**2U rack server for eight GPU cards: product brief**

**Who and why**
- Small data centres and research groups that train neural networks. They want many GPU cards in little rack height.
- An air-cooled server, sold as a barebone. The buyer adds cards, processors, memory and drives.
- 2,000 a year.

**What it must hold**
- Eight double-width cards, each up to 285 x 111.5 x 39.5 mm, 300 W and 1.2 kg
- Two SP3 processors of 240 W and 16 DDR4 modules
- Eight 2.5-inch drives, 15 mm thick
- Two low-profile expansion cards
- At the rear: three network jacks, two USB and one VGA

**What it must fit**
- 19-inch rack, 2U: 450 mm opening, front 482.6 mm wide and at most 87.5 mm high, holes 465.1 mm apart
- The shelf rails that we already sell
- At most 960 mm deep over everything that sticks out
- Our stock power supplies: CRPS, 185 x 73.5 x 40 mm, 12 V, 2,200 W, with C20 inlet for 200 to 240 V

**Duty**
- 3,200 W in all, day and night
- Room air up to 35 °C, leaving at most 20 K warmer
- At most 35 kg ready to run, for two people to lift

**Service**
- Drives change from the front and supplies from the rear, without tools, while the server runs at full load. No catch needs more than 30 N.
- Changing a card takes one screwdriver and disturbs at most one other card.

**Cost**
- Metalwork, plastics and assembly: at most 450 dollars a server, without electronics, fans and supplies
- Tooling: at most 60,000 dollars in all

---

**What the brief comes down to**

- Heat: at 35 °C, 3,200 W and 20 K need 3,200 / (1.15 x 1,005 x 20) = 0.138 m³/s, or 138 l/s.
- Current: 3,200 W / 12 V = 267 A, shared by two supplies.
- Height: 87.5 mm holds two cards lying flat, one over the other, and no more.
- Drives: I allow 60 N to push a drive into its connector.

**Finding room for eight cards**

1. **Two card lanes along the walls, one lane between them.** Four stacks of two side by side need 4 x 111.5 = 446 mm, and the body is 442 mm wide inside. So two stacks stand end to end along each wall. The middle lane, 192 mm between the cage walls, takes drives, fans and motherboard from front to rear.

2. **Supplies under the motherboard.** Behind the board, a supply and its contacts would add 196 mm to the 800 mm body. That makes 996 mm, over the limit. Below the board they add no length. The price is height: the board's top lies 46.5 mm up, which leaves 40 mm under the cover for processors and their sinks.

3. **Cards in pairs, in four lift-out cages.** One cage for all four cards of a lane would disturb three others at each change. Each cage holds two cards on an upright riser. A pin in the floor locates the far end, and one M3 screw holds the near end to the middle fan bracket. Two PET straps lift it. Cards, cage and riser weigh about 3.2 kg, so each of the four strap legs carries 8 N on 16 x 0.3 mm, or 1.7 MPa. The straps' 26 mm ends catch under 21 mm slots.

**Pushing air through two cages in a row**

4. **Three 80 x 38 mm fans in series in each side lane.** Four cards give 1,200 W, which needs 52 l/s. A fan rated 61 l/s free and 1,100 Pa shut has about 160 Pa left at that flow, if its curve is taken as straight. Three give about 490 Pa at full power. They stand ahead of, between and behind the cages.

5. **Two more fans across the middle lane.** They draw through the drives and blow over the processors.

6. **Vents in the side walls ahead of and beside the middle fans.** The front cards warm the lane's air by about 10 K. The vents add room air for the rear cards, and a baffle covers their front half.

**Keeping a thin floor straight**

7. **1 mm galvanised sheet with cross beams.** The tub's floor and walls measure about 0.49 m², or 3.9 kg. Sheet of 1.5 mm would add 1.9 kg to this piece alone. Instead, three beams stiffen the floor: grilles with drive cage, fan brackets with board tray, and rear panels with supply walls. I expect less than 1 mm of sag on the shelf rails, still to be tested.

8. **Ears of 2 mm steel**, each with three M3 screws into the grille and a captive M5 screw for the rack. Two 5 mm rod handles draw the server forward.

**Changing drives and supplies by hand**

9. **Drives upright, side by side.** Eight bays at 17.8 mm take 142.4 mm of the cage's 150 mm. One guide plate below and the same plate turned over above serve all eight.

10. **A lever with a heel.** Closing it presses the heel against a slot's front edge in the lower plate and drives the carrier to within 0.4 mm of home. With the lever nearly shut, the edge bears at most 8.3 mm below the pivot and the finger lip lies 51 mm above it, so 60 N at the connector takes at most 60 x 8.3 / 51 = 10 N, without friction. A moulded catch holds the lever shut. Opened by 80 degrees, the lever is the grip.

11. **Supplies slide on the floor** between a wall and lips lanced out of the floor, with 0.35 mm on each side. Their own latch catches the chassis edge.

**Carrying 267 A and the data**

12. **A heavy-copper distribution board ahead of the supplies** joins both on one 12 V plane. A cage's two cards take 600 / 12 = 50 A through a 72 A header.

13. **A switch chip on each riser** serves both cards over one eight-lane cable. This saves cables through the crowded middle lane, but the two cards share eight lanes.

**How each family is made for 60,000 dollars of tooling**

If written off in one year, the tooling money is 30 dollars a server. Most of it goes to the pieces made in large numbers.

- **Turret punch and press brake:** tub, GPU cages, grilles, bulkheads, fan brackets, rear panels, drive cage and guides, supply walls, slot frames and covers. Punches and forming tools in the turret make the vents, embosses and thread collars, so the tub needs no die of its own. This asks for one sheet thickness and a bend radius of 1 mm in nearly all of them.
- **Laser and brake:** ears, dividers, board tray, fan holders, walls and housings, baffles, riser brackets.
- **Stamping:** carrier pans (16,000 a year), cage ends (8,000) and grounding fingers (52,000).
- **Moulding in PC-ABS V0:** carrier bezels and levers, control housing, with 0.5 degrees of draft.
- **Steel rod, bent and tapped:** handles.
- **Aluminium:** extruded chip sinks; a regulator sink of folded fins soldered to a base.
- **Plastic sheet:** window films cut with a steel-rule die, straps by laser.
- **Circuit boards:** FR4, etched, drilled and plated, with the parts soldered on.
- **One piece for both sides:** fan holders, fan housings, baffles and supply walls.

**Bought:** fans, supplies, sockets, connectors, standoffs, rivets and screws.

**Order of assembly**

1. Press standoffs into the tub, and rivet in the cage pins and the lower drive guide.
2. Set in front fans, dividers, middle fans, baffles, supply walls and rear panels, and rivet them.
3. Lower in the drive cage with its backplane, then the centre fans. Add grilles and ears, rivet the floor, then add the controls.
4. Screw down the distribution board, then the tray, then the motherboard.
5. Add the low-profile slots and the rear fans.
6. Lower the four cages and screw them down.
7. Push in supplies and drive carriers.

**Check against the brief**

- **Rack fit:** met. The ears are 482.6 mm across with holes 465.1 mm apart. The body is 445.6 mm over its screw heads, for a 450 mm opening, and 87.5 mm high with a 1 mm cover. That is just the height allowed, so ears and cover may have no plus tolerance. The fit on our shelf rails is to be tested.
- **Depth:** met, 871 mm of the 960 mm allowed, from control buttons to rear fan screws. The rear fan housings take 40 mm of it.
- **Eight cards:** met in height and length, not yet shown in width. A pair takes 80.1 mm of the 82.7 mm under the cage's window recesses, and 285 mm of at least 329 mm lengthwise. Beside the baffles, the front cards have only about 0.4 mm of room. The tolerances there must be added up, and the baffles shortened if they take more.
- **Processors, memory, drives, low-profile cards, ports:** met in number. A 15 mm drive on the pan's 0.8 mm sheet takes 15.8 mm of the pan's 16 mm width, and the pitch is 17.8 mm.
- **Mass:** to be weighed. I estimate 16 kg without the cover. Cards add 9.6 kg, which leaves 9.4 kg for cover, sinks, processors, memory and drives.
- **Power, day and night:** met by the supplies, 2 x 2,200 = 4,400 W for 3,200 W. The distribution board's copper has yet to be sized for 267 A.
- **Cooling:** missed as it stands, for this design does not yet have a cover, an air duct or processor sinks. Sinks for 240 W in the 40 mm over the board, and a duct that leads the centre fans' air through them, must be worked out and then tested. Cards and processors take 2,880 W of the 3,200 W. Eight fans at full power would take 360 W more, so they must run below full power. If they shared all the remaining 320 W equally, three in a row would hold about 350 Pa at 52 l/s, not 490, and memory, drives and boards need part of those watts. That part must be worked out and the cooling test passed before release. The side lanes may need fans that give more air per watt. The baffle's outlet is only 3.5 mm wide, so most fresh air must come through the uncovered vents, if the front fan does not push air out there.
- **Drive change:** no tools needed; the catch force is to be tested.
- **Supply change:** missed at full load. One supply gives 2,200 W, so the load must first be cut to that. Before release, the server must either throttle itself to 2,200 W while a supply is out, if the buyer allows that, or get a third one. 3 x 73.5 = 220.5 mm is more than the 192 mm middle lane, so a third would change the layout. The force on the supply's latch is to be tested. Both supplies fit, with 0.5 mm between them and the unloaded tray. Its sag under motherboard and sinks must be calculated, and the tray stiffened if that closes the gap.
- **Card change:** met with the cover off. One M3 screw frees the cage, its power and data plugs pull off by hand, the card's bracket screws free the card, and one other card is disturbed. The cover, once drawn, must need no second tool.
- **Cost:** not costed. Punching in place of dies, and pieces that serve both sides, work toward it. The 450 dollars a server and the 60,000 for tooling must both be checked against quotes before release.
- **Fan service:** only the rear fans come off without tools. The front fans' screws face the riveted grille, 23 mm away, and even a bare 25 mm bit won't go between. So each front fan hangs on two screws at its top, and the grille has an 8 mm driver hole opposite each, which also lets the 7 mm screw head out. Opposite a lower screw, such a hole would cut into the grille's bend. With the cover off and its screws out, the fan lifts out of its holder. The model does not yet have a third supply or throttling, and it still has the present side-lane fans.

design.py (build123d, millimetres) builds the pieces and their assembly, and ends with product, the parts list, where each made piece names the folder of its shop programs. Its other words: bodies: what moves as one, the first standing still; joins: how the copies of a body hold; joints: a tree, each at 0 in the pose drawn; after: joints that move first; holds_by: the pair that keeps a setting, or hand, or load; stops: copies that meet at the end of a range; cables: drawn only; order: each copy with the way it comes from, and how far; show: about six seconds of the product at work; comes_out: pulls right out; flexes: a piece that bends as the hinge; in_place: wound, tied or threaded where it sits; limbs: a latch, tab or flap that bends as part of its piece; yearly: how many are made in a year; spec: the ratings, loads, sizes and flows of such a product; tools: tool points with their payload. Part 1 of 3:

FILE: design.py
"""2U rack server for eight double-width GPUs, as a barebone with its covers off. The front is at +y."""
from math import copysign

from build123d import *


# Chassis. Pieces that are riveted into it are built around its datum: the middle of the floor's underside.
T = 1  # sheet, and its inside bend radius
BEND = 2 * T
SIDE, END, RIM, TOP = 222, 400, 86.5, 85.5
INSIDE, UNDER = SIDE - T, TOP - T
STEP = (66.5, 72)  # the rim steps in by one sheet for the cover
POST_Y = 383
WALL_FLANGE = (6, 64)
VENT, VENT_PITCH, SIDE_VENT_AT = 5, 6.5, (13, 34)
RIM_TONGUES = [231 - 25.5 * k for k in (-4, -3, 0, 1, 4, 5, 6, 7, 8, 12, 13, 14, 15, 17, 18, 19, 20, 21, 22, 24)]
COVER_SLOTS = (358, 262, 168, -13, -182, -362)
RIVET_HOLE, RIVET_HEAD, SCREW_HOLE, STANDOFF_HOLE, COLLAR_H = 3.1, 5.1, 3.4, 4.2, 1.1
GRILLE_MID, GRILLE_Z, PANEL_CABLE_X, GROMMET_HOLE = 147, 43.25, 205.5, 12
ROD, HANDLE_X, HANDLE_SPAN, HANDLE_REACH, HANDLE_R, HANDLE_TAP = 5, 191, 60, 21, 10, 6
PULL_AT, PULL_SPAN, PULL_REACH, PULL_R = (-3, -END, 50), 32, 26, 7.5
# Ears: rack 19 2U
EAR_T, EAR_X, EAR_H, RACK_X, RACK_Z, RACK_SCREW_Z = 2, 241.3, 87.5, 232.55, (5.95, 37.7, 82.15), 21.83
EAR_FACE, CLINCH_HOLE, BOSS_HOLE = END + EAR_T, 6.5, (2.4, 4.2)
HOUSING_X, HOUSING_Z, HOUSING_W, HOUSING_H, HOUSING_D, HOUSING_WALL = 229.1, 65.3, 24.4, 42.6, 27, 2
DRAFT = 0.5
CONTROL_Y, CONTROL_HOLES, HOUSING_BOSS = 18.5, [(0, -13), (0, 11)], (-8.4, -17.5)
BUTTONS, LAMPS = [(3, z) for z in (-6.5, 4.5)], [(-5, z) for z in (-6, -1, 4)]
# Fans: fan 80
FAN, FAN_T, FAN_PITCH, FAN_BORE, FAN_HUB, FAN_Z, FAN_SCREW_HOLE, DRIVER_HOLE = 80, 38, 71.5, 76, 38, 42.25, 5, 8
LANE_X, BULKHEAD_Y, HOLDER_X, HOLDER_D = 164.5, 333, 42, 41
CENTRE_X, CENTRE_Y, REAR_X, REAR_D, REAR_W, REAR_H = 41.5, 192.5, 154.5, 40, 100, 84
DIAGONAL = [(FAN_PITCH / 2, FAN_PITCH / 2), (-FAN_PITCH / 2, -FAN_PITCH / 2)]
UPPER = [(FAN_PITCH / 2, FAN_PITCH / 2), (-FAN_PITCH / 2, FAN_PITCH / 2)]
LUGS, RINGS, RING_W, SPOKE = [(58, 29), (-58, -29)], (15.5, 22.2, 28.9, 35.6, 42.3), 4.4, 2.2
DIVIDER_X, DIVIDER_Y, DIVIDER_TOP, FAN_PLUG_AT, LOOM_X = 89, (131, 366), 83, (100, 350), 85.2
BAFFLE_Y, BAFFLE_Z = 79, 34
# GPU cages, measured along the cage from the joint between front and rear cage
JOINT_Y, CAGE_L, CAGE_IN, CAGE_OUT, CAGE_MID = -34.5, 363.5, 96, 209, 156
BRACKET_Y = JOINT_Y - FAN_T / 2
CAGE_Z = (T + UNDER) / 2
WINDOWS, WINDOW, RECESS, RECESS_D, FILM_T = [(CAGE_MID, 124 + 73.7 * k) for k in range(3)], (69, 39, 9), (88, 58, 4), 0.8, 0.25
STRAPS, STRAP_SLOTS, STRAP_SLOT, STRAP_W, STRAP_T = (72.5, 321.5), (111.5, 183.5), (9, 21), 16, 0.3
CAGE_FINGERS = [(103.5, 50), (103.5, 253.5), (122, 346), (177.5, 346)]
CAGE_SCREW, END_WALL, END_ROW = (184, 7.7), 350, 357
RISER_Y, RISER_H, RISER_GAP = (40, 312), 82, 4
RISER_HOLES = [(y, z) for y in (47, 165, 255) for z in (-28, 28)]
SLOT_PITCH, SLOT_L, SLOT_BACK, SLOT_H = 20.32, 89, 89, 11  # PCIe x16; its middle lies SLOT_BACK behind the bracket
GPU_SLOTS = [(END_WALL - SLOT_BACK, -36 + 2 * SLOT_PITCH * k) for k in range(2)]
BRACKET_SEAT, TIP_ROOM = 108.4, 88.5  # PCIe bracket: its flange above the riser; the x up to which its tip needs room
SWITCH_AT, RISER_POWER_AT, RISER_DATA_AT, CARD_LEADS = (125, 0), (50, 0), (68, 0), [(68, -28), (68, 28)]
FINGER_W, FINGER_T, FINGER_SPAN = 4.4, 0.05, 9
# Drive cage and carriers: drive 2.5 bay
DRIVE_X, BACKPLANE_Y, BAY_PITCH = 76, 266.6, 17.8
BAYS = [BAY_PITCH * (k - 3.5) for k in range(8)]
DRIVE_FINGERS = [(x, END - 7) for x in (-59, -23, 23, 59)]
CHANNELS, CHANNEL_D, DIMPLE_H = (380, 329, 280), 3, 4
GUIDE_LOW, GUIDE_HIGH = T + DIMPLE_H, UNDER - CHANNEL_D
BAY_Z = (GUIDE_LOW + GUIDE_HIGH) / 2
GUIDE_Y = (272, END - 2.5)
DRIVE_GUIDES = [(x, y, T) for k, x in enumerate(BAYS) for y in ((364, 314), (344, 295))[k % 2]], 16, 16.5, 2  # places, length, gap, height
PAN_T, PAN_W, PAN_H, PAN_L = 0.8, 16, 73.7, 127
DRIVE_HOLES = [(y, z) for y in (-115.5, -38.9) for z in (-30.86, 30.86)]
BEZEL_X, BEZEL_D, BEZEL_Z, BEZEL_WALL = -6, 24, 35.2, 1.5
PIVOT, LEVER_W, LEVER_OPEN, HEEL, CATCH_Z, CATCH_LIFT = (-7.5, -30), 6.2, 80, (4.5, 9.3), 26.5, 6.5
LEVER_X, LEVER_T, HUB_R = BEZEL_X + 0.2, 4.5, 4.3
BACKPLANE_HOLES = [(x, BAY_Z + z) for x in (-70.3, 70.3) for z in (-29.5, 32)]
BACKPLANE_DATA, BACKPLANE_LINKS, BACKPLANE_POWER = [(-31 + 17.5 * k, 76) for k in range(6)], [(x, 9) for x in (-52, -30, 30)], (52, 13)
BACKPLANE_FANS, PANEL_HEADER_AT, SOCKET_OFFSET = [(s * x, 17.5) for x in (36.5, 24.5) for s in (1, -1)], (-47, 78), (-3.7, 4.8)  # SFF-8223: off the drive's middle
# Supplies: CRPS
SUPPLY_W, SUPPLY_H, SUPPLY_L, SUPPLY_X, EDGE_Z = 73.5, 40, 185, 40.5, 10.5
BAY_X, MULLION, DECK_Z = 77.6, 3.4, 41.5
SUPPLY_GUIDES = [(0, y, T) for y in (-360, -300, -240)], 40, 2 * (MULLION - T), 4
WALL_Z, FLANGE_X, TIE_AT = (T + DECK_Z) / 2, 85, (105.5, BRACKET_Y + 7)
LOOM_WINDOWS, LOOM_WINDOW = (-150, -35, 60), (70, 26, 6)
MULLION_TONGUE = (MULLION - T / 2, 9 - END), 6  # place, length
LATCH_AT, LATCH_TURN, OVERTRAVEL, SUPPLY_FAN_X, INLET_X = (35, 36), 3, 0.5, -16.5, 17
PDB_X, PDB_Y, PDB_Z = 76, (-212, -110), 4
PDB_HOLES, PDB_BUS = [(x, y) for x in (-66, 0, 66) for y in (-190, -117)], (0, -128)
PDB_POWER, PDB_AUX, PDB_FANS = [(x, -153) for x in (62, -43, -62, 43, -24, 24)], [(-7, -153), (7, -153)], [(x, -120) for x in (22, 44, -22, -44)]
# Motherboard
BOARD_T, CARD_T, BOARD_Z = 2, 1.6, DECK_Z + 3
BOARD_TOP, PORT_TOP, TRAY_Y = BOARD_Z + BOARD_T, 62, 129
BOARD_EDGE = [(95, 117), (95, -9), (110, -9), (110, -61), (95, -61), (95, -235), (84, -246), (84, -397)]
BOARD_HOLES = [(-86, 72), (86, 72), (-12, 90), (-101, -55), (101, -55), (-86, -205), (86, -205), (22, -240), (-56, -300), (77, -366), (-50, -372)]
SOCKETS, SOCKET_HOLES, FRAME_HINGE = [(17, 180), (-155, 0)], (59.2, 91.8), (-55, 5)  # SP3
DIMMS, DIMM_L = [(s * (48.2 + 7.9 * k), y - 2.5 * s) for y, _ in SOCKETS for s in (-1, 1) for k in range(4)], 144  # DDR4
VR_Y, VR_PINS, STAGES = -69, 44.5, [(s * x, y) for y in (4, -4) for s in (-1, 1) for x in (19.5, 28, 36.5)]
VR_FINS, VR_PITCH, VR_FIN, VR_D, VR_H = 29, 2.8, 0.3, 18, 16
CHIP, CHIP_H, NETWORK_AT = 25, 2.5, (36.5, -335)
SINK_W, SINK_L, SINK_H, SINK_BASE, SINK_PINS, PIN_HOLE = 29, 60, 10, 2, [(-11, 26.5), (11, -26.5)], 3.2
FIN, FIN_PITCH, FINS, CUT, CUT_PITCH, CUTS = 2.5, 5.3, 6, 2, 4.3, 10
JACKS, USB_X, VGA_X = (-34, 28.5, 44.5), 66, -66
BOARD_DATA = [(x, 107, 0) for x in (26.5, 44, -35, -18)] + [(45, y, -90) for y in (-275, -292)]
BOARD_LINKS = [(-86, -128), (-86, -108), (-86, -22), (-86, -84), (84, -3), (86, -84)]
BOARD_POWER, BOARD_AUX, BOARD_BUS = [(-61, 108, 0), (64, -318, 90)], (-75, -252), (-33, -280)
# Low-profile risers
FRAMES, FRAME_W, FRAME_FOOT, COVER_Z, COVER_T, LOW_RISER_GAP = (-85, 0), 82, 61, 72, 0.8, 8
FRAME_FINGERS, FRAME_SCREW = [(18.5 + 27 * k, -390) for k in range(3)], (77, 57)
LOW_SLOT, LOW_TIP, LOW_RISER_HOLES = (BEND - END + SLOT_BACK, 79), BOARD_TOP + 3.5, [(-370, 67), (-257, 67)]

UP, DOWN, FRONT, REAR, RIGHT, LEFT = (0, 0, 1), (0, 0, -1), (0, 1, 0), (0, -1, 0), (1, 0, 0), (-1, 0, 0)
CUT_OUT = Mode.SUBTRACT


def seats(normal, points):
    """Places for fasteners: the head's seat, with z pointing out of the work."""
    return [Plane(p, z_dir=normal).location for p in points]


def paired(normal, points):
    """The seats on the right side, then their mirror images."""
    return seats(normal, points) + seats((-normal[0], *normal[1:]), [(-x, y, z) for x, y, z in points])


DRIVE_FEET = paired(DOWN, [(82, y, 0) for y in (280, 335, 375)])
DIVIDER_FEET = paired(DOWN, [(82.5, 145, 0), (82.5, 245, 0), (95, 355, 0)])
FAN_WALL_FEET = seats(DOWN, [(x, FAN_T / 2 + 7, 0) for x in (-55, 55)])
SUPPLY_FEET = paired(DOWN, [(FLANGE_X, y, 0) for y in (-370, -200, -20, 80)])
GRILLE_FEET = paired(DOWN, [(x, END - 9, 0) for x in (95, 147, 205)])
BRACKET_FEET = paired(DOWN, [(x, BRACKET_Y - 7.5, 0) for x in (135, 205)])
FAN_WALLS = [Location((0, CENTRE_Y, 0), (0, 0, a)) for a in (0, 180)]
FLOOR_RIVETS = DRIVE_FEET + DIVIDER_FEET + SUPPLY_FEET + GRILLE_FEET + BRACKET_FEET + [w * s for w in FAN_WALLS for s in FAN_WALL_FEET]
BULKHEAD_RIVETS = paired(RIGHT, [(SIDE, BULKHEAD_Y + 7, z) for z in (16, 56)])
BAFFLE_RIVETS = paired(RIGHT, [(SIDE, BAFFLE_Y, BAFFLE_Z + z) for z in (-25, 0, 25)])
BRACKET_RIVETS = paired(RIGHT, [(SIDE, BRACKET_Y - 6, z) for z in (11, 35, 59)])
REAR_RIVETS = paired(RIGHT, [(SIDE, 7 - END, z) for z in (12, 58)])
WALL_RIVETS = BULKHEAD_RIVETS + BAFFLE_RIVETS + BRACKET_RIVETS + REAR_RIVETS
DIVIDER_RIVETS = paired(LEFT, [(DIVIDER_X - T, BULKHEAD_Y + 7, z) for z in (16, 56)])
GRILLE_RIVETS = paired(RIGHT, [(DRIVE_X + T, END - 9, z) for z in (14, 73)])
HOLDER_RIVETS = seats(REAR, [(x, -T, z) for x in (-48, 48) for z in (-30, 30)])
HOLDERS = [Pos(s * LANE_X, BULKHEAD_Y + T, FAN_Z) for s in (1, -1)]
PANEL_RIVETS = paired(REAR, [(FLANGE_X, -END, WALL_Z + z) for z in (-12.5, 12.5)])
GUIDE_HOLES = [(x, y) for x in (BAYS[0], BAYS[2], BAYS[5], BAYS[7]) for y in CHANNELS[::2]] + [(x, CHANNELS[1]) for x in (BAYS[1], BAYS[6])]
DIMPLES = [(x, y) for x, y in GUIDE_HOLES if abs(x) > BAYS[5]]
ROOF_RIVETS = seats(DOWN, [(x, y, GUIDE_HIGH - T) for x, y in GUIDE_HOLES])
SILL_RIVETS = seats(UP, [(x, y, GUIDE_LOW + T) for x, y in DIMPLES])
CAGE_RIVETS = seats(UP, [(x, END_ROW, TOP) for x in (107.5, 203)])
FRAME_RIVETS = seats(UP, [(5.5, y, TOP) for y in (-386, -393)])
BEZEL_RIVETS = seats(LEFT, [(-PAN_W / 2, -16, 9), (-PAN_W / 2, *PIVOT)])
EAR_SCREWS = paired(RIGHT, [(SIDE, END - 9, z) for z in (9, 37, 78)])
HANDLE_SCREWS = paired(REAR, [(HANDLE_X, END - T, GRILLE_Z + s * HANDLE_SPAN / 2) for s in (-1, 1)])
PULL_SCREWS = seats(FRONT, [(PULL_AT[0] + s * PULL_SPAN / 2, T - END, PULL_AT[2]) for s in (-1, 1)])
TRAY_SCREWS = paired(UP, [(FLANGE_X, y, DECK_Z + T) for y in (-340, -130, 105)] + [(*TIE_AT, DECK_Z + T)])
BACKPLANE_SCREWS = seats(REAR, [(x, BACKPLANE_Y - CARD_T, z) for x, z in BACKPLANE_HOLES])
FRAME_SCREWS = seats(REAR, [(x + FRAME_SCREW[0], -END, FRAME_SCREW[1]) for x in FRAMES])
COVER_SCREW = seats(RIGHT, [(FRAME_W + COVER_T, -405, COVER_Z)])
HOUSING_SCREW = seats(UP, [(HOUSING_X + 1, EAR_FACE + 7.5, HOUSING_Z + HOUSING_H / 2 - 0.05)])
CAGES = [(Location((0, JOINT_Y, 0), (0, 0, turn)), hand) for hand in (1, -1) for turn in (0, 180)]
CAGE_SCREWS = [at * Pos(hand * CAGE_SCREW[0], CAGE_SCREW[1], TOP) for at, hand in CAGES]
CAGE_PINS = seats(DOWN, [(at * Pos(hand * CAGE_MID, END_ROW)).position for at, hand in CAGES])
HOUSING = Plane((HOUSING_X, EAR_FACE, HOUSING_Z), LEFT, FRONT).location
BOSS_SCREW = HOUSING * Pos(*HOUSING_BOSS, -EAR_T) * Rot(180, 0, 0)
GROMMETS = paired(RIGHT, [(DIVIDER_X, 355, 36)]) + seats(FRONT, [(PANEL_CABLE_X, END, HOUSING_Z)])
THUMB_SCREWS = seats(REAR, [(s * REAR_X + x, -END - T, FAN_Z + z) for s in (1, -1) for x, z in LUGS])


# ---------------------------------------------------------------- features

def slab(x, y, z, mode=Mode.ADD):
    with Locations((sum(x) / 2, sum(y) / 2, sum(z) / 2)):
        Box(abs(x[1] - x[0]), abs(y[1] - y[0]), abs(z[1] - z[0]), mode=mode)


def pegs(places, d, length, mode=Mode.ADD):
    with Locations(*places):
        Cylinder(d / 2, length, align=(Align.CENTER, Align.CENTER, Align.MIN), mode=mode)


def holes(places, d, depth=3):
    with Locations(*places):
        Cylinder(d / 2, 2 * depth, mode=CUT_OUT)


def rivet_holes(places):
    """Countersunk 120 degrees in the sheet under the head, plain in the next."""
    with Locations(*places):
        CounterSinkHole(RIVET_HOLE / 2, RIVET_HEAD / 2, 2.2, 120)


def collars(places, below):
    """Extruded and tapped M3, in the sheet that begins so far below the seats."""
    pegs([p * Pos(0, 0, -below - T - COLLAR_H) for p in places], 3 + T, COLLAR_H)
    holes([p * Pos(0, 0, -below - T) for p in places], 3, 1.5)


def folded(plane, line, start, end, t=T, r=None):
    """A strip that follows the line, bent at each corner. Its metal lies to the left."""
    points, r, way = [Vector(*p) for p in line], r or t, sum(plane.z_dir)
    normals = [Vector(a.Y - b.Y, b.X - a.X).normalized() for a, b in zip(points, points[1:])]
    with BuildSketch(plane.offset(way * start)) as section:
        with BuildLine():
            for depth in (0, t):
                here = points[0] + normals[0] * depth
                for corner, m, n in zip(points[1:], normals, normals[1:]):
                    radius = r + t if m.cross(n).Z > 0 else -r
                    centre = corner + (m + n) * (radius / (1 + m.dot(n)))
                    arc = [centre - v.normalized() * (radius - depth) for v in (m, m + n, n)]
                    Line(here, arc[0])
                    ThreePointArc(*arc)
                    here = arc[2]
                Line(here, points[-1] + normals[-1] * depth)
            for k in (0, -1):
                Line(points[k], points[k] + normals[k] * t)
        make_face()
    extrude(section.sketch, end - start, plane.z_dir * way)


def boss(l, w, r, h):
    """An emboss's flat top on z = 0, with its walls at 45 degrees down to z = -h."""
    with BuildPart() as form:
        for z in (0, h):
            with BuildSketch(Plane.XY.offset(-z)):
                RectangleRounded(l + 2 * z, w + 2 * z, r + z) if l > 2 * r else Circle(r + z)
        loft(ruled=True)
    return form.part


def emboss(places, l, w, r, h):
    """Places lie on the face from which the form rises."""
    with Locations(*[p * Pos(0, 0, h) for p in places]):
        add(boss(l, w, r, h))
    with Locations(*[p * Pos(0, 0, h - T) for p in places]):
        add(boss(l, w, r, h), mode=CUT_OUT)


def guide(l, gap, h):
    """Two lips along y, each lanced up out of the floor beside it."""
    with BuildPart() as lips:
        for s in (-1, 1):
            slab((s * gap / 2, s * (gap / 2 + T)), (-l / 2, l / 2), (-T, h))
    with BuildPart() as openings:
        for s in (-1, 1):
            slab((s * (gap / 2 + T), s * (gap / 2 + T + h)), (-l / 2, l / 2), (-T, 0))
    return lips.part, openings.part


def guides(places, l, gap, h):
    lips, openings = guide(l, gap, h)
    with Locations(*places):
        add(openings, mode=CUT_OUT)
        add(lips)


def tongue(l, w):
    """The U-shaped cut that frees a contact tongue, its tip toward +x."""
    with BuildSketch() as cut:
        with Locations((-l / 2, 0)):
            SlotOverall(2 * l, w)
            SlotOverall(2 * l - 2.4, w - 2.4, mode=CUT_OUT)
        Rectangle(l, w, mode=Mode.INTERSECT)
    return cut.sketch


def finger_slots(points):
    with Locations(*points):
        with GridLocations(0, FINGER_SPAN, 1, 2):
            Rectangle(5, 2)


def fan_opening(centres, screws, height=FAN):
    with BuildSketch() as opening:
        Circle(FAN_BORE / 2)
        Rectangle(FAN, height, mode=Mode.INTERSECT)
    with Locations(*centres):
        add(opening.sketch)
        if screws:
            with Locations(*screws):
                Circle(FAN_SCREW_HOLE / 2)


def left(part):
    return mirror(part, Plane.YZ)


# ---------------------------------------------------------------- chassis

def make_tub():
    with BuildPart() as tub:
        wall = [(SIDE, 0), (SIDE, STEP[0]), (INSIDE, STEP[1]), (INSIDE, RIM)]
        folded(Plane.XZ, [(-x, z) for x, z in wall[::-1]] + wall, -END, POST_Y - 2)
        for z, y in ((STEP[0] - 2, (POST_Y - 2, POST_Y)), (RIM, (POST_Y, END - BEND))):
            folded(Plane.XZ, [(-SIDE, z), (-SIDE, 0), (SIDE, 0), (SIDE, z)], *y)
        slab((-MULLION - 2, MULLION + 2), (-END, 3 - END), (0, T), CUT_OUT)
        (x, y), tongue_l = MULLION_TONGUE  # the post between the supplies takes a latch; its tongue stands in the tray
        folded(Plane.YZ, [(-END, T + SUPPLY_H), (-END, 0), (5 - END, 0)], -MULLION, MULLION - BEND)
        folded(Plane.XY, [(-1, -END), (MULLION, -END), (MULLION, y + tongue_l / 2)], 4.5, T + SUPPLY_H)
        slab((x - T / 2, x + T / 2), (y - tongue_l / 2, y + tongue_l / 2), (T + SUPPLY_H, DECK_Z + T + 0.5))
        emboss([Pos(x, y, T) for x, y in DIMPLES], 8, 8, 4, DIMPLE_H)
        guides(*SUPPLY_GUIDES)
        rivet_holes(FLOOR_RIVETS + WALL_RIVETS + SILL_RIVETS + CAGE_PINS)
        holes(EAR_SCREWS, SCREW_HOLE)
        holes(PDB_HOLES, STANDOFF_HOLE)
        with BuildSketch(Plane.YZ.offset(-SIDE)):
            with Locations(SIDE_VENT_AT):
                with GridLocations(VENT_PITCH, 5.8, 19, 10):
                    Rectangle(VENT, 4.6)
            with Locations(*[(y, 79) for y in RIM_TONGUES]):
                add(tongue(14, 7))
            with Locations(*[(y, RIM) for y in COVER_SLOTS]):
                Rectangle(11, 13)
                with Locations((3, -7)):
                    RectangleRounded(17, 5, 2)
        extrude(amount=2 * SIDE, mode=CUT_OUT)
    return tub.part

def front_grille(cable_holes):
    with BuildPart() as grille:
        edge = INSIDE - EAR_T
        folded(Plane.YZ, [(END - 15, T), (END, T), (END, TOP), (END - 13, TOP)], DRIVE_X + BEND, edge - BEND)
        folded(Plane.XY, [(edge, END - 15), (edge, END), (DRIVE_X, END), (DRIVE_X, END - 15)], 4.5, 82)  # grilles and drive cage form the front cross beam
        with BuildSketch(Plane.XY.offset(TOP)):
            with Locations((GRILLE_MID, END - 7.5)):
                with GridLocations(34, 0, 4, 1):
                    add(tongue(12, 6))
                with GridLocations(131, 0, 2, 1):
                    Circle(1)
            for x, w in ((-34, 6), (0, 3), (34, 6)):
                with Locations((GRILLE_MID + x, END - 13)):
                    SlotOverall(17, w, rotation=90)
        extrude(amount=-T, mode=CUT_OUT)
        rivet_holes(GRILLE_FEET)
        holes(GRILLE_RIVETS, RIVET_HOLE)
        holes(HANDLE_SCREWS, SCREW_HOLE)
        collars(EAR_SCREWS[:3], T + EAR_T)
        with BuildSketch(Plane.XZ.offset(-END)):
            vents = [Pos(GRILLE_MID, GRILLE_Z) * p for p in GridLocations(VENT_PITCH, 6.3, 20, 12).local_locations]
            drivers = [(LANE_X + a, FAN_Z + b) for a, b in UPPER]  # opposite the front fan's screws
            lands = [(Vector(s.position.X, s.position.Z), 7) for s in HANDLE_SCREWS] + [(Vector(p), GROMMET_HOLE - 1) for p in cable_holes] + [(Vector(p), DRIVER_HOLE) for p in drivers]
            with Locations(*[v for v in vents if all((v.position - p).length > r for p, r in lands)]):
                Rectangle(VENT, VENT)
            with Locations(*drivers):
                Circle(DRIVER_HOLE / 2)
            for p in cable_holes:
                with Locations(p):
                    Circle(GROMMET_HOLE / 2)
        extrude(amount=T, mode=CUT_OUT)
    return grille.part


def make_grille_right():
    return front_grille([(PANEL_CABLE_X, HOUSING_Z)])


def make_grille_left():
    return left(front_grille([]))


def ear(rack_holes):
    with BuildPart() as plate:
        folded(Plane.XY, [(INSIDE, END - 15), (INSIDE, END), (EAR_X, END)], 2.5, 85, EAR_T)
        slab((INSIDE + EAR_T + 2, EAR_X), (END, EAR_FACE), (0, EAR_H))
        fillet(plate.edges().filter_by(Axis.Y).group_by(Axis.X)[-1], 2)
        with BuildSketch(Plane.XZ.offset(-END)):
            with Locations(*[(RACK_X, z) for z in rack_holes]):
                SlotOverall(9, 6.6)
            with Locations((RACK_X, RACK_SCREW_Z)):
                Circle(CLINCH_HOLE / 2)
        extrude(amount=-EAR_T, mode=CUT_OUT)
        holes(EAR_SCREWS, SCREW_HOLE, 4)
    return plate.part


def make_ear_left():
    return left(ear(RACK_Z))


def make_ear_right():
    with BuildPart() as plate:
        add(ear(RACK_Z[:2]))
        x, y, _ = HOUSING_SCREW[0].position
        slab((x - 6, x + 6), (END, EAR_FACE), (UNDER - 6, EAR_H), CUT_OUT)
        folded(Plane.YZ, [(y + 4.5, UNDER), (END, UNDER), (END, UNDER - 8)], x - 4, x + 4, EAR_T)  # carries the control housing
        holes([(x, y, UNDER)], 3)
        with Locations(BOSS_SCREW):
            CounterSinkHole(BOSS_HOLE[0] / 2, BOSS_HOLE[1] / 2, EAR_T, 90)
    return plate.part


def loop(span, reach, r):
    """A bent rod that stands on z = 0, tapped M3 at both ends."""
    with BuildPart() as rod:
        with BuildLine(Plane.XZ):
            FilletPolyline((-span / 2, 0), (-span / 2, reach), (span / 2, reach), (span / 2, 0), radius=r)
        with BuildSketch():
            with Locations((-span / 2, 0)):
                Circle(ROD / 2)
        sweep()
        ends = [(-span / 2, 0), (span / 2, 0)]
        holes(ends, 3, HANDLE_TAP)
        holes(ends, 2.5, HANDLE_TAP + 1)
    return rod.part


def make_front_handle():
    return loop(HANDLE_SPAN, HANDLE_REACH, HANDLE_R)


def make_tray_handle():
    return loop(PULL_SPAN, PULL_REACH, PULL_R)


def housing_hollow():
    with BuildPart() as hollow:
        with BuildSketch():
            RectangleRounded(HOUSING_W - 2 * HOUSING_WALL, HOUSING_H - 2 * HOUSING_WALL, 0.8)
        extrude(amount=HOUSING_D - HOUSING_WALL, taper=DRAFT)
        fillet(hollow.edges().group_by(Axis.Z)[-1], 0.5)
        with Locations(HOUSING_BOSS):
            Cone(2.3, 2.5, HOUSING_D, align=(Align.CENTER, Align.CENTER, Align.MIN), mode=CUT_OUT)
        slab((0, HOUSING_W / 2), (-2.5, 2.5), (0, 6.5))  # lets the cable out
    return hollow.part


def make_control_housing():
    """Its open back lies on z = 0."""
    with BuildPart() as housing:
        with BuildSketch():
            RectangleRounded(HOUSING_W, HOUSING_H, 2.5)
        extrude(amount=HOUSING_D, taper=DRAFT)
        fillet(housing.edges().group_by(Axis.Z)[-1], 1)
        add(housing_hollow(), mode=CUT_OUT)
        with Locations(*[(x, y, CONTROL_Y + CARD_T) for x, y in CONTROL_HOLES]):
            Cone(2.3, 2.4, HOUSING_D - HOUSING_WALL - CONTROL_Y - CARD_T, align=(Align.CENTER, Align.CENTER, Align.MIN))
        with Locations(HOUSING_BOSS, *[(x, y, CONTROL_Y + CARD_T) for x, y in CONTROL_HOLES]):
            Cone(0.87, 0.8, 5.7, align=(Align.CENTER, Align.CENTER, Align.MIN), mode=CUT_OUT)
        holes([(x, y, HOUSING_D) for x, y in BUTTONS], 4, HOUSING_WALL)
        holes([(x, y, HOUSING_D) for x, y in LAMPS], 3.2, HOUSING_WALL)
        holes([HOUSING.inverse() * HOUSING_SCREW[0]], SCREW_HOLE)
    return housing.part


def make_divider_right():
    with BuildPart() as divider:
        x, (rear, front) = DIVIDER_X, DIVIDER_Y
        folded(Plane.XY, [(x, rear), (x, front), (x + 33, front + 17.5)], T + BEND, DIVIDER_TOP - BEND)
        folded(Plane.XZ, [(x - 12, T), (x, T), (x, 6)], rear + 4, 255)
        folded(Plane.XZ, [(x - T, 6), (x - T, T), (x + 11, T)], 348, front - 4)
        folded(Plane.XZ, [(x + 18, DIVIDER_TOP), (x - T, DIVIDER_TOP), (x - T, 78)], 337, front - 3)
        with BuildSketch(Plane.XY.offset(DIVIDER_TOP)):
            with Locations(FAN_PLUG_AT):
                Rectangle(7.2, 18.2)
        extrude(amount=-T, mode=CUT_OUT)
        holes(GROMMETS[:1], GROMMET_HOLE)
        holes(DIVIDER_FEET + DIVIDER_RIVETS, RIVET_HOLE)
    return divider.part


def make_divider_left():
    return left(make_divider_right())


def make_bulkhead_right():
    with BuildPart() as bulkhead:
        y = BULKHEAD_Y
        slab((DIVIDER_X + BEND, INSIDE - BEND), (y, y + T), (1.5, 83))
        folded(Plane.XY, [(DIVIDER_X, y + 13), (DIVIDER_X, y), (INSIDE, y), (INSIDE, y + 13)], *WALL_FLANGE)
        with BuildSketch(Plane.XZ.offset(-y)):
            fan_opening([(LANE_X, FAN_Z)], [])
        extrude(amount=-T, mode=CUT_OUT)
        rivet_holes(BULKHEAD_RIVETS + DIVIDER_RIVETS + [HOLDERS[0] * s for s in HOLDER_RIVETS])
    return bulkhead.part


def make_bulkhead_left():
    return left(make_bulkhead_right())


def make_fan_holder():
    with BuildPart() as holder:
        half = [(HOLDER_X + 11, T), (HOLDER_X, T), (HOLDER_X, HOLDER_D)]
        folded(Plane.XY, half + [(-x, y) for x, y in half[::-1]], -40.7, 40.7)
        with BuildSketch(Plane.XZ.offset(-HOLDER_D)):
            fan_opening([(0, 0)], UPPER)
        extrude(amount=T, mode=CUT_OUT)
        rivet_holes(HOLDER_RIVETS)
    return holder.part


def make_fan_wall():
    with BuildPart() as wall:
        y = FAN_T / 2
        slab((-82.5, 82.5), (y, y + T), (T + BEND, TOP - BEND))
        folded(Plane.YZ, [(y + 9.5, TOP), (y, TOP), (y, T), (y + 13, T)], -69, 69)
        with BuildSketch(Plane.XZ.offset(-y)):
            fan_opening([(-CENTRE_X, FAN_Z), (CENTRE_X, FAN_Z)], UPPER, 70)
        extrude(amount=-T, mode=CUT_OUT)
        with BuildSketch(Plane.XY.offset(TOP)):
            for x, l, w in ((59, 8, 3), (41.5, 4, 2), (24, 8, 3)):
                with Locations((-x, y + 6), (x, y + 6)):
                    Rectangle(l, w)
        extrude(amount=-T, mode=CUT_OUT)
        rivet_holes(FAN_WALL_FEET)
    return wall.part


def make_fan_bracket_right():
    with BuildPart() as bracket:
        y = BRACKET_Y - T
        slab((113, INSIDE - BEND), (y, y + T), (T + BEND, UNDER - BEND))
        folded(Plane.YZ, [(JOINT_Y + 15, UNDER), (y, UNDER), (y, 2 * T), (y - 12.5, 2 * T)], 126, INSIDE - 4)
        folded(Plane.XY, [(INSIDE, y - 11), (INSIDE, y + T), (INSIDE - 5, y + T)], *WALL_FLANGE)
        slab((TIE_AT[0] - 4.5, 113), (y, y + T), (28, DECK_Z - BEND))  # brackets and tray form the middle cross beam
        folded(Plane.YZ, [(TIE_AT[1] + 5, DECK_Z), (y, DECK_Z), (y, DECK_Z - 6)], TIE_AT[0] - 4.5, TIE_AT[0] + 4.5)
        with BuildSketch(Plane.XZ.offset(-y)):
            fan_opening([(LANE_X, FAN_Z)], UPPER, 70)
        extrude(amount=-T, mode=CUT_OUT)
        rivet_holes(BRACKET_FEET + BRACKET_RIVETS)
        collars([s for s in CAGE_SCREWS if s.position.X > 0] + [TRAY_SCREWS[3]], T)
    return bracket.part


def make_fan_bracket_left():
    return left(make_fan_bracket_right())


def make_baffle():
    """Leads air from the side vents to the middle fan."""
    with BuildPart() as baffle:
        folded(Plane.XY, [(INSIDE - 3.5, BAFFLE_Y - 62), (INSIDE, BAFFLE_Y - 7), (INSIDE, BAFFLE_Y + 6)], BAFFLE_Z - 30, BAFFLE_Z + 30)
        rivet_holes(BAFFLE_RIVETS)
    return baffle.part


def rear_panel(hand):
    with BuildPart() as panel:
        slab((BAY_X, INSIDE - BEND), (-END, T - END), (T, TOP))
        slab((BAY_X, 85.5), (-END, T - END), (DECK_Z - 0.2, TOP), CUT_OUT)
        folded(Plane.XY, [(INSIDE - 5, -END), (INSIDE, -END), (INSIDE, 13 - END)], *WALL_FLANGE)
        with BuildSketch(Plane.XZ.offset(END)):
            fan_opening([(REAR_X, FAN_Z)], [])
            with Locations((110, 68)):
                Rectangle(8, 14)  # fan lead
        extrude(amount=-T, mode=CUT_OUT)
        rivet_holes(REAR_RIVETS + PANEL_RIVETS)
        collars(seats(REAR, [(REAR_X + hand * x, -END, FAN_Z + z) for x, z in LUGS]), 0)
    return panel.part


def make_rear_panel_right():
    return rear_panel(1)


def make_rear_panel_left():
    return left(rear_panel(-1))


def make_fan_housing():
    with BuildPart() as housing:
        x, z, y = REAR_W / 2, REAR_H / 2, -REAR_D
        folded(Plane.XY, [(-x, -BEND), (-x, y), (x, y), (x, -BEND)], BEND - z, z - BEND)
        folded(Plane.YZ, [(0, z), (y, z), (y, -z), (0, -z)], BEND - x, x - BEND)
        lug_x, lug_z = LUGS[0]
        folded(Plane.XY, [(x, -6), (x, -T), (lug_x + 6, -T)], lug_z - 7, lug_z + 7)
        folded(Plane.XY, [(-lug_x - 6, -T), (-x, -T), (-x, -6)], -lug_z - 7, 7 - lug_z)
        holes(seats(REAR, [(a, 0, b) for a, b in LUGS]), SCREW_HOLE)
        holes([(a, y / 2, z) for a in (-45, 45)], 2.5)
        with BuildSketch(Plane.XZ.offset(-y)):
            for r in RINGS[::-1]:
                Circle(r + RING_W / 2)
                Circle(r - RING_W / 2, mode=CUT_OUT)
                if r == RINGS[-1]:
                    with PolarLocations(0, 2):
                        Polygon((0, 0), (39, 60), (-39, 60), mode=CUT_OUT)
            Rectangle(REAR_W, SPOKE, mode=CUT_OUT)
            for turn in (45, 90, 135):
                Rectangle(2 * RINGS[-2] + RING_W + 2, SPOKE, rotation=turn, mode=CUT_OUT)
            with Locations(*DIAGONAL):
                Circle(FAN_SCREW_HOLE / 2)
        extrude(amount=-T, mode=CUT_OUT)
    return housing.part


def make_supply_wall():
    """The same at top and bottom, so that it serves both sides."""
    with BuildPart() as wall:
        out = BAY_X + 12.4
        folded(Plane.XZ, [(out, DECK_Z), (BAY_X, DECK_Z), (BAY_X, T), (out, T)], 3 - END, 120)
        folded(Plane.XY, [(BAY_X, 7 - END), (BAY_X, T - END), (out, T - END)], WALL_Z - 17, WALL_Z + 17)
        slab((BAY_X, out), (-END, 16 - END), (WALL_Z - 7.5, WALL_Z + 7.5), CUT_OUT)  # room for the latch
        slab((TIP_ROOM, out), (JOINT_Y - END_WALL - 4, JOINT_Y - END_WALL + 5), (T, DECK_Z), CUT_OUT)
        with BuildSketch(Plane.YZ.offset(BAY_X)):
            with Locations(*[(y, WALL_Z) for y in LOOM_WINDOWS]):
                RectangleRounded(*LOOM_WINDOW)
        extrude(amount=T, mode=CUT_OUT)
        feet, screws = SUPPLY_FEET[:4], TRAY_SCREWS[:3]
        rivet_holes(feet + [Pos(0, 0, DECK_Z + T) * s * Rot(180, 0, 0) for s in feet] + PANEL_RIVETS)
        collars(screws + [Pos(0, 0, -DECK_Z - T) * s * Rot(180, 0, 0) for s in screws], T)
    return wall.part


def make_board_tray():
    with BuildPart() as tray:
        deck = (DECK_Z, DECK_Z + T)
        slab((-90, 90), (4 - END, TRAY_Y - BEND), deck)
        slab((-110, 110), (-61, TIE_AT[1] + 5), deck)
        for s in (-1, 1):
            slab((s * TIP_ROOM, s * 90), (-END, JOINT_Y - END_WALL + 5), deck, CUT_OUT)
        with Locations((*MULLION_TONGUE[0], DECK_Z)):
            Box(T + 0.8, MULLION_TONGUE[1] + 0.6, 2 * T, mode=CUT_OUT)
        folded(Plane.YZ, [(-END, PORT_TOP), (-END, DECK_Z), (6 - END, DECK_Z)], -85.2, 85.2)
        folded(Plane.YZ, [(TRAY_Y - 6, DECK_Z), (TRAY_Y, DECK_Z), (TRAY_Y, DECK_Z + 5.8)], -68, 68)
        with BuildSketch(Plane.XZ.offset(END)):
            for x, w, h in ((JACKS[0], 16.4, 13.6), (sum(JACKS[1:]) / 2, 32.4, 13.6), (USB_X, 14.4, 14.2), (VGA_X, 31.4, 12.9)):
                with Locations((x, BOARD_TOP - 0.2 + h / 2)):
                    Rectangle(w, h)
            with Locations((7, 57.5), (12, 57.5), (17, 57.5)):
                Circle(1.25)  # reset pin hole and lamps
        extrude(amount=-T, mode=CUT_OUT)
        holes(TRAY_SCREWS + PULL_SCREWS + FRAME_SCREWS, SCREW_HOLE, 1.5)
        holes([(x, y, DECK_Z) for x, y in BOARD_HOLES + [(0, 122)]], STANDOFF_HOLE)
    return tray.part


# ---------------------------------------------------------------- drives

def make_drive_cage():
    with BuildPart() as cage:
        x, y = DRIVE_X, BACKPLANE_Y
        half = [(x + 11, 2 * T), (x, 2 * T), (x, TOP)]
        folded(Plane.XZ, half + [(-a, z) for a, z in half[::-1]], y + 2.5, END - 16)
        folded(Plane.XZ, [(x, T + BEND), (x, TOP), (-x, TOP), (-x, T + BEND)], END - 16, END)
        slab((-15, 15), (y - 6, y + 2.5), (UNDER, TOP))
        for a, z in BACKPLANE_HOLES:
            line = [(x - 9.5, y), (x, y), (x, y + 6)]
            folded(Plane.XY, line if a > 0 else [(-b, c) for b, c in line[::-1]], z - 4, z + 4)
        collars(BACKPLANE_SCREWS, CARD_T)
        emboss([Location((0, c, UNDER), (180, 0, 0)) for c in CHANNELS], 134, 7, 1.5, CHANNEL_D)
        with BuildSketch(Plane.XY.offset(TOP)):
            finger_slots(DRIVE_FINGERS)
            with Locations((0, END - 7), (0, y - 1.5), (58, 365)):
                Circle(1.6)
        extrude(amount=-T, mode=CUT_OUT)
        rivet_holes(DRIVE_FEET + ROOF_RIVETS)
        holes(GRILLE_RIVETS, RIVET_HOLE)
    return cage.part


def make_drive_guide():
    with BuildPart() as plate:
        slab((1.1 - DRIVE_X, DRIVE_X - 1.1), GUIDE_Y, (0, T))
        guides(*DRIVE_GUIDES)
        for x in BAYS:  # the lever's heel locks in this slot
            slab((x + BEZEL_X - 0.5, x + BEZEL_X + LEVER_W + 0.9), (END + PIVOT[0] - 7.5, END + PIVOT[0] + HEEL[0] / 2 + 0.4), (0, T), CUT_OUT)
        rivet_holes(seats(UP, [(x, y, T) for x, y in GUIDE_HOLES]))
    return plate.part


def make_carrier_pan():
    with BuildPart() as pan:
        x, z = PAN_W / 2, PAN_H / 2
        folded(Plane.XZ, [(x, z), (-x, z), (-x, -z), (x, -z)], -PAN_L, -17, PAN_T)
        slab((-x, PAN_T - x), (-17, -1), (2 * PAN_T - z, z - 2 * PAN_T))
        with BuildSketch(Plane.YZ.offset(-x)):
            with Locations((-55, 0), (-99, 0)):
                RectangleRounded(34, 44, 5)
            with Locations((-77, 0)):
                Circle(2)  # pilot
        extrude(amount=PAN_T, mode=CUT_OUT)
        rivet_holes(BEZEL_RIVETS + seats(LEFT, [(-x, a, b) for a, b in DRIVE_HOLES]))
    return pan.part

def make_carrier_bezel():
    with BuildPart() as bezel:
        w, back = BEZEL_WALL, -BEZEL_D
        with BuildSketch(Plane.YZ.offset(BEZEL_X)):
            with Locations((back / 2, 0)):
                Rectangle(BEZEL_D, 2 * BEZEL_Z)
            with Locations(((GUIDE_Y[1] - END) / 2, 0)):
                Rectangle(END - GUIDE_Y[1], 80)  # stops on the guide plates
            with Locations((w, CATCH_Z + 1.5)):
                Rectangle(2 * BEZEL_D, 9, mode=CUT_OUT)
        extrude(amount=PAN_T - PAN_W / 2 - BEZEL_X)
        with BuildSketch(Plane.YZ.offset(BEZEL_X)):
            Polygon((back, 16), (back + w, 16), (back + w, CATCH_Z), (-1.8, CATCH_Z), (-1.8, CATCH_Z - 1.7), (-1.2, CATCH_Z - 1.7),
                    (1, CATCH_Z + 0.3), (1, CATCH_Z + 3.5), (-0.5, CATCH_Z + 3.5), (-0.5, CATCH_Z + w), (back + w, CATCH_Z + w),
                    (back + w, BEZEL_Z - w), (0, BEZEL_Z - w), (0, BEZEL_Z), (back, BEZEL_Z))  # catch and top wall
            with Locations(*[(back, 8 * k - 19) for k in range(5)]):
                Rectangle(BEZEL_D - LEVER_T - 0.4, 1.3, align=(Align.MIN, Align.CENTER))  # louvres, which stop the shut lever
            with Locations(Pos(*PIVOT) * Rot(0, 0, -LEVER_OPEN) * Pos(-HEEL[0] / 2, -7.8)):
                Rectangle(10.3, w, align=(Align.MAX, Align.CENTER))  # the open lever's heel stops on the end of this rib
        extrude(amount=PAN_W / 2 - BEZEL_X, taper=DRAFT)
        holes(BEZEL_RIVETS, RIVET_HOLE)
    return bezel.part


def make_carrier_lever():
    with BuildPart() as lever:
        y, z = PIVOT
        side = Plane.YZ.offset(LEVER_X)
        with BuildSketch(side):
            Polygon((y + 2, z - 2.5), (0, z + 3), (0, 17), (2, 20), (2, 22), (-2, 22), (-2, CATCH_Z - 0.3), (-2.8, CATCH_Z - 0.3),
                    (-LEVER_T, CATCH_Z - 2), (-LEVER_T, z + 5), (y + 0.5, z + 3))
        with BuildSketch(side):
            with Locations(PIVOT):
                Rectangle(*HEEL, align=(Align.CENTER, Align.MAX))
        with BuildSketch(side):
            with Locations(PIVOT):
                Circle(HUB_R)
        extrude(amount=LEVER_W, taper=DRAFT)
        holes(BEZEL_RIVETS[1:], 4.2, 10)
    return lever.part


# ---------------------------------------------------------------- GPU cages

def make_gpu_cage_right():
    with BuildPart() as cage:
        x = CAGE_IN
        with BuildSketch(Plane.XY.offset(TOP)) as top:
            Polygon((123, 0.5), (CAGE_OUT, 0.5), (CAGE_OUT, CAGE_L), (101, CAGE_L), (101, 343), (x - 2, 343), (x - 2, 268), (x + 2, 268), (x + 2, 28), (106.5, 24.5))
            fillet(top.vertices().group_by(Axis.X)[-1], 3)
        extrude(amount=-T)
        folded(Plane.XZ, [(x + 6, TOP), (x, TOP), (x, T)], 30, 266)
        folded(Plane.XZ, [(x + 2, TOP), (x - 4, TOP), (x - 4, 74)], 270, 341)
        emboss([Location((a, b, UNDER), (180, 0, 0)) for a, b in WINDOWS], *RECESS, RECESS_D)
        with BuildSketch(Plane.XY.offset(TOP)):
            with Locations(*WINDOWS):
                RectangleRounded(*WINDOW)
            with Locations(*[(a, b) for a in STRAP_SLOTS for b in STRAPS]):
                RectangleRounded(*STRAP_SLOT, 1.5)
            finger_slots(CAGE_FINGERS)
            with Locations(*[(CAGE_MID + a, END_ROW) for a in (-34, -11, 11, 34)]):
                add(tongue(11, 4.8), rotation=180)
            with Locations((CAGE_MID, END_ROW)):
                with Locations((-22.5, 0), (22.5, 0), (0, -3.3), (0, 3.3)):
                    Circle(1.25)
            with Locations((107, 121)):
                SlotOverall(12, 2, rotation=90)
            with Locations(CAGE_SCREW):
                Circle(SCREW_HOLE / 2)
        extrude(amount=-3, mode=CUT_OUT)
        with BuildSketch(Plane.YZ.offset(x)):
            with Locations((110, 52)):
                SlotOverall(45, 20)
            with Locations(*[(a, CAGE_Z + b) for a, b in RISER_HOLES]):
                Circle(STANDOFF_HOLE / 2)
        extrude(amount=T, mode=CUT_OUT)
        rivet_holes(CAGE_RIVETS)
    return cage.part


def make_gpu_cage_left():
    return left(make_gpu_cage_right())


def make_cage_end():
    """Takes the brackets of two cards. It is turned over in the left-hand cage."""
    with BuildPart() as end:
        y, edge, lowest = END_WALL, CAGE_IN + RISER_GAP + BOARD_T + BRACKET_SEAT, CAGE_Z + GPU_SLOTS[0][1]
        folded(Plane.YZ, [(CAGE_L, UNDER), (y, UNDER), (y, T), (CAGE_L, T)], 101, CAGE_OUT - 1)
        slab((101, 118), (CAGE_L - 3, CAGE_L), (0, TOP), CUT_OUT)  # passes the rear fan's lead
        folded(Plane.XY, [(edge - 6, y), (edge, y), (edge, y + 11)], 9, UNDER - 8)
        with BuildSketch(Plane.XZ.offset(-y)):
            with Locations(*[(edge - 55, lowest + 7.2 + SLOT_PITCH * k) for k in range(4)]):
                Rectangle(90, 12)
        extrude(amount=-T, mode=CUT_OUT)
        collars(seats(RIGHT, [(edge, y + 6.5, lowest - 2.5 + SLOT_PITCH * k) for k in (1, 2, 3)]), 0)
        holes([(s.position.X, END_ROW, z) for s in CAGE_RIVETS for z in (T, UNDER)], RIVET_HOLE, 1.5)
        holes([(CAGE_MID, END_ROW, z) for z in (T, UNDER)], 4.4, 1.5)
    return end.part


def make_window_film():
    with BuildPart() as film:
        with BuildSketch():
            RectangleRounded(RECESS[0] - 2, RECESS[1] - 2, RECESS[2])
        extrude(amount=FILM_T)
    return film.part


def make_strap():
    """Its wide ends lie under the cage's top, and its slack is folded flat on z = 0."""
    with BuildPart() as strap:
        inner, outer = STRAP_SLOTS[0] + STRAP_SLOT[0] / 2 - 0.6, STRAP_SLOTS[1] - STRAP_SLOT[0] / 2 + 0.6
        low, high, fold = -T - STRAP_T, 1.6, 100
        folded(Plane.XZ, [(outer - 16, low), (outer + STRAP_T, low), (outer + STRAP_T, high), (fold, high), (fold, 0),
                          (inner - STRAP_T, 0), (inner - STRAP_T, low), (inner + 16, low)], -STRAP_W / 2, STRAP_W / 2, STRAP_T)
        for x in ((outer - 16, outer - 4), (inner + 4, inner + 16)):
            slab(x, (-13, 13), (low, -T))
    return strap.part


def make_grounding_finger():
    """Its arch rests on the edges of two slots; a cover presses it 0.5 lower."""
    with BuildPart() as finger:
        y, low = FINGER_SPAN / 2 - 0.7, -T - FINGER_T
        folded(Plane.YZ, [(y - 0.65, low), (y, low), (y, -0.07), (0, 1.5), (-y, -0.07), (-y, low), (0.65 - y, low)], -FINGER_W / 2, FINGER_W / 2, FINGER_T, 2 * FINGER_T)
    return finger.part


# ---------------------------------------------------------------- low-profile risers

def riser_bracket(front, tab):
    with BuildPart() as bracket:
        folded(Plane.XZ, [(7.5, UNDER), (0, UNDER), (0, 60)], 3 - END, front)
        with BuildSketch(Plane.XY.offset(UNDER)):
            with Locations((6.5, 11 - END)):
                Rectangle(7, 16)
            with Locations((10, front - tab[1] / 2)):
                RectangleRounded(*tab)  # thumb tab
        extrude(amount=-T)
        holes(seats(LEFT, [(0, y, z) for y, z in LOW_RISER_HOLES]), STANDOFF_HOLE)
        rivet_holes(FRAME_RIVETS)
    return bracket.part


def make_riser_bracket_left():
    return riser_bracket(-251, (14, 22, 6.5))


def make_riser_bracket_right():
    return riser_bracket(-246, (14, 12, 2))


def make_slot_frame():
    with BuildPart() as frame:
        y, edge = T - END, FRAME_W - BEND
        folded(Plane.YZ, [(y + 17.5, TOP), (y, TOP), (y, FRAME_FOOT)], 0, edge)
        slab((FRAME_SCREW[0] - 3.3, edge), (y, y + T), (FRAME_SCREW[1] - 4, FRAME_FOOT))
        folded(Plane.XY, [(FRAME_W, y - 11), (FRAME_W, y + T), (edge - 3, y + T)], PORT_TOP + 1, 81)
        with BuildSketch(Plane.XZ.offset(-y)):
            with Locations((44, COVER_Z)):
                Rectangle(65, 13)
            with Locations((5, COVER_Z)):
                Rectangle(5, 11)
        extrude(amount=-T, mode=CUT_OUT)
        with BuildSketch(Plane.XY.offset(TOP)):
            finger_slots(FRAME_FINGERS)
            with Locations(*[(x, -390) for x in (26.5, 37.5, 53.5, 64.5)]):
                add(tongue(10, 5), rotation=-90)
        extrude(amount=-T, mode=CUT_OUT)
        rivet_holes(FRAME_RIVETS)
        collars(seats(REAR, [(FRAME_SCREW[0], y, FRAME_SCREW[1])]) + [COVER_SCREW[0] * Pos(0, 0, -COVER_T)], 0)
    return frame.part


def make_slot_cover():
    """Low-profile PCIe bracket, 79.2 x 18.42."""
    with BuildPart() as cover:
        x, y = FRAME_W + COVER_T, BEND - END + COVER_T
        folded(Plane.XY, [(x, y - 13), (x, y), (x - 80, y)], COVER_Z - 9.21, COVER_Z + 9.21, COVER_T, BEND)
        with BuildSketch(Plane.XZ.offset(-y)):
            with Locations(*[(14.5 + 3.5 * i, COVER_Z + 4 * j + 2 * (i % 2)) for i in range(18) for j in range(-1 - i % 2, 2)]):
                RegularPolygon(1.7, 6)
        extrude(amount=COVER_T, mode=CUT_OUT)
        holes(COVER_SCREW, SCREW_HOLE)
    return cover.part


# ---------------------------------------------------------------- boards and sinks

def board(outline, t, mounts, more=(), windows=()):
    """A bare board: screw holes, other holes as (x, y, d), and air windows as (x, y, w, h)."""
    with BuildPart() as bare:
        with BuildSketch() as shape:
            Polygon(*outline)
            fillet(shape.vertices(), 1)
            for x, y, d in [(x, y, 3.2) for x, y in mounts] + list(more):
                with Locations((x, y)):
                    Circle(d / 2, mode=CUT_OUT)
            for x, y, w, h in windows:
                with Locations((x, y)):
                    RectangleRounded(w, h, 0.9, mode=CUT_OUT)
        extrude(amount=t, dir=UP)
    return bare.part


def corners(x, y):
    return [(x[0], y[0]), (x[1], y[0]), (x[1], y[1]), (x[0], y[1])]


def make_motherboard():
    pins = [(NETWORK_AT[0] + x, NETWORK_AT[1] + y) for x, y in SINK_PINS] + [(-VR_PINS, VR_Y), (VR_PINS, VR_Y)]
    posts = [(a * SOCKET_HOLES[0] / 2, y + b * SOCKET_HOLES[1] / 2, 4) for y, _ in SOCKETS for a in (-1, 1) for b in (-1, 1)]
    return board(BOARD_EDGE[::-1] + [(-x, y) for x, y in BOARD_EDGE], BOARD_T, BOARD_HOLES, [(*p, PIN_HOLE) for p in pins] + posts)


def make_gpu_riser():
    pins = [(SWITCH_AT[0] - y, SWITCH_AT[1] + x, PIN_HOLE) for x, y in SINK_PINS]
    return board(corners(RISER_Y, (-RISER_H / 2, RISER_H / 2)), BOARD_T, RISER_HOLES, pins)


def make_low_riser():
    a, b, tip, shoulder = LOW_SLOT[0] - 42.15, LOW_SLOT[0] + 42.15, LOW_TIP, BOARD_TOP + SLOT_H + 0.7  # PCIe x16 card edge
    return board([(-378, 83.2), (-378, shoulder), (a, shoulder), (a, tip), (b, tip), (b, shoulder), (-252, shoulder), (-252, 83.2)], CARD_T, LOW_RISER_HOLES,
                 windows=[(a + 12.15, tip, 1.9, 16.8)])


def make_backplane():
    windows = [(x + 5.2, BAY_Z, 8, 42) for x in BAYS]
    return board(corners((-DRIVE_X, DRIVE_X), (5, 84)), CARD_T, BACKPLANE_HOLES, windows=windows)


def make_power_board():
    return board(corners((-PDB_X, PDB_X), PDB_Y), BOARD_T, PDB_HOLES)


def make_control_board():
    return board([(-5.3, -17), (9, -17), (9, 15), (-9, 15), (-9, -14.5), (-5.3, -14.5)], CARD_T, [], [(x, y, 2.4) for x, y in CONTROL_HOLES])


def make_chip_sink():
    with BuildPart() as sink:
        slab((-SINK_W / 2, SINK_W / 2), (-SINK_L / 2, SINK_L / 2), (0, SINK_BASE))
        with BuildSketch(Plane.XY.offset(SINK_BASE)):
            with GridLocations(FIN_PITCH, CUT_PITCH, FINS, CUTS + 1):
                Rectangle(FIN, CUT_PITCH - CUT)
        extrude(amount=SINK_H - SINK_BASE)
        holes(SINK_PINS, PIN_HOLE)
    return sink.part


def make_regulator_base():
    with BuildPart() as base:
        with BuildSketch():
            RectangleRounded(81, VR_D, 1)
            SlotOverall(2 * VR_PINS + 8, 8)
        extrude(amount=SINK_BASE)
        holes([(-VR_PINS, 0), (VR_PINS, 0)], PIN_HOLE)
    return base.part


def make_regulator_fins():
    with BuildPart() as stack:
        slab((0, VR_D), (0, VR_H), (0, (VR_FINS - 1) * VR_PITCH + VR_FIN))
        with Locations(*[(VR_D / 2, VR_H / 2, (k + 0.5) * VR_PITCH + VR_FIN / 2) for k in range(VR_FINS - 1)]):
            Box(VR_D, VR_H - 2 * VR_FIN, VR_PITCH - VR_FIN, mode=CUT_OUT)
    return stack.part


# ---------------------------------------------------------------- bought parts

def turned(*profile):
    """A round part from its (radius, z) outline."""
    with BuildPart() as part:
        with BuildSketch(Plane.XZ):
            Polygon(*profile)
        revolve(axis=Axis.Z)
    return part.part
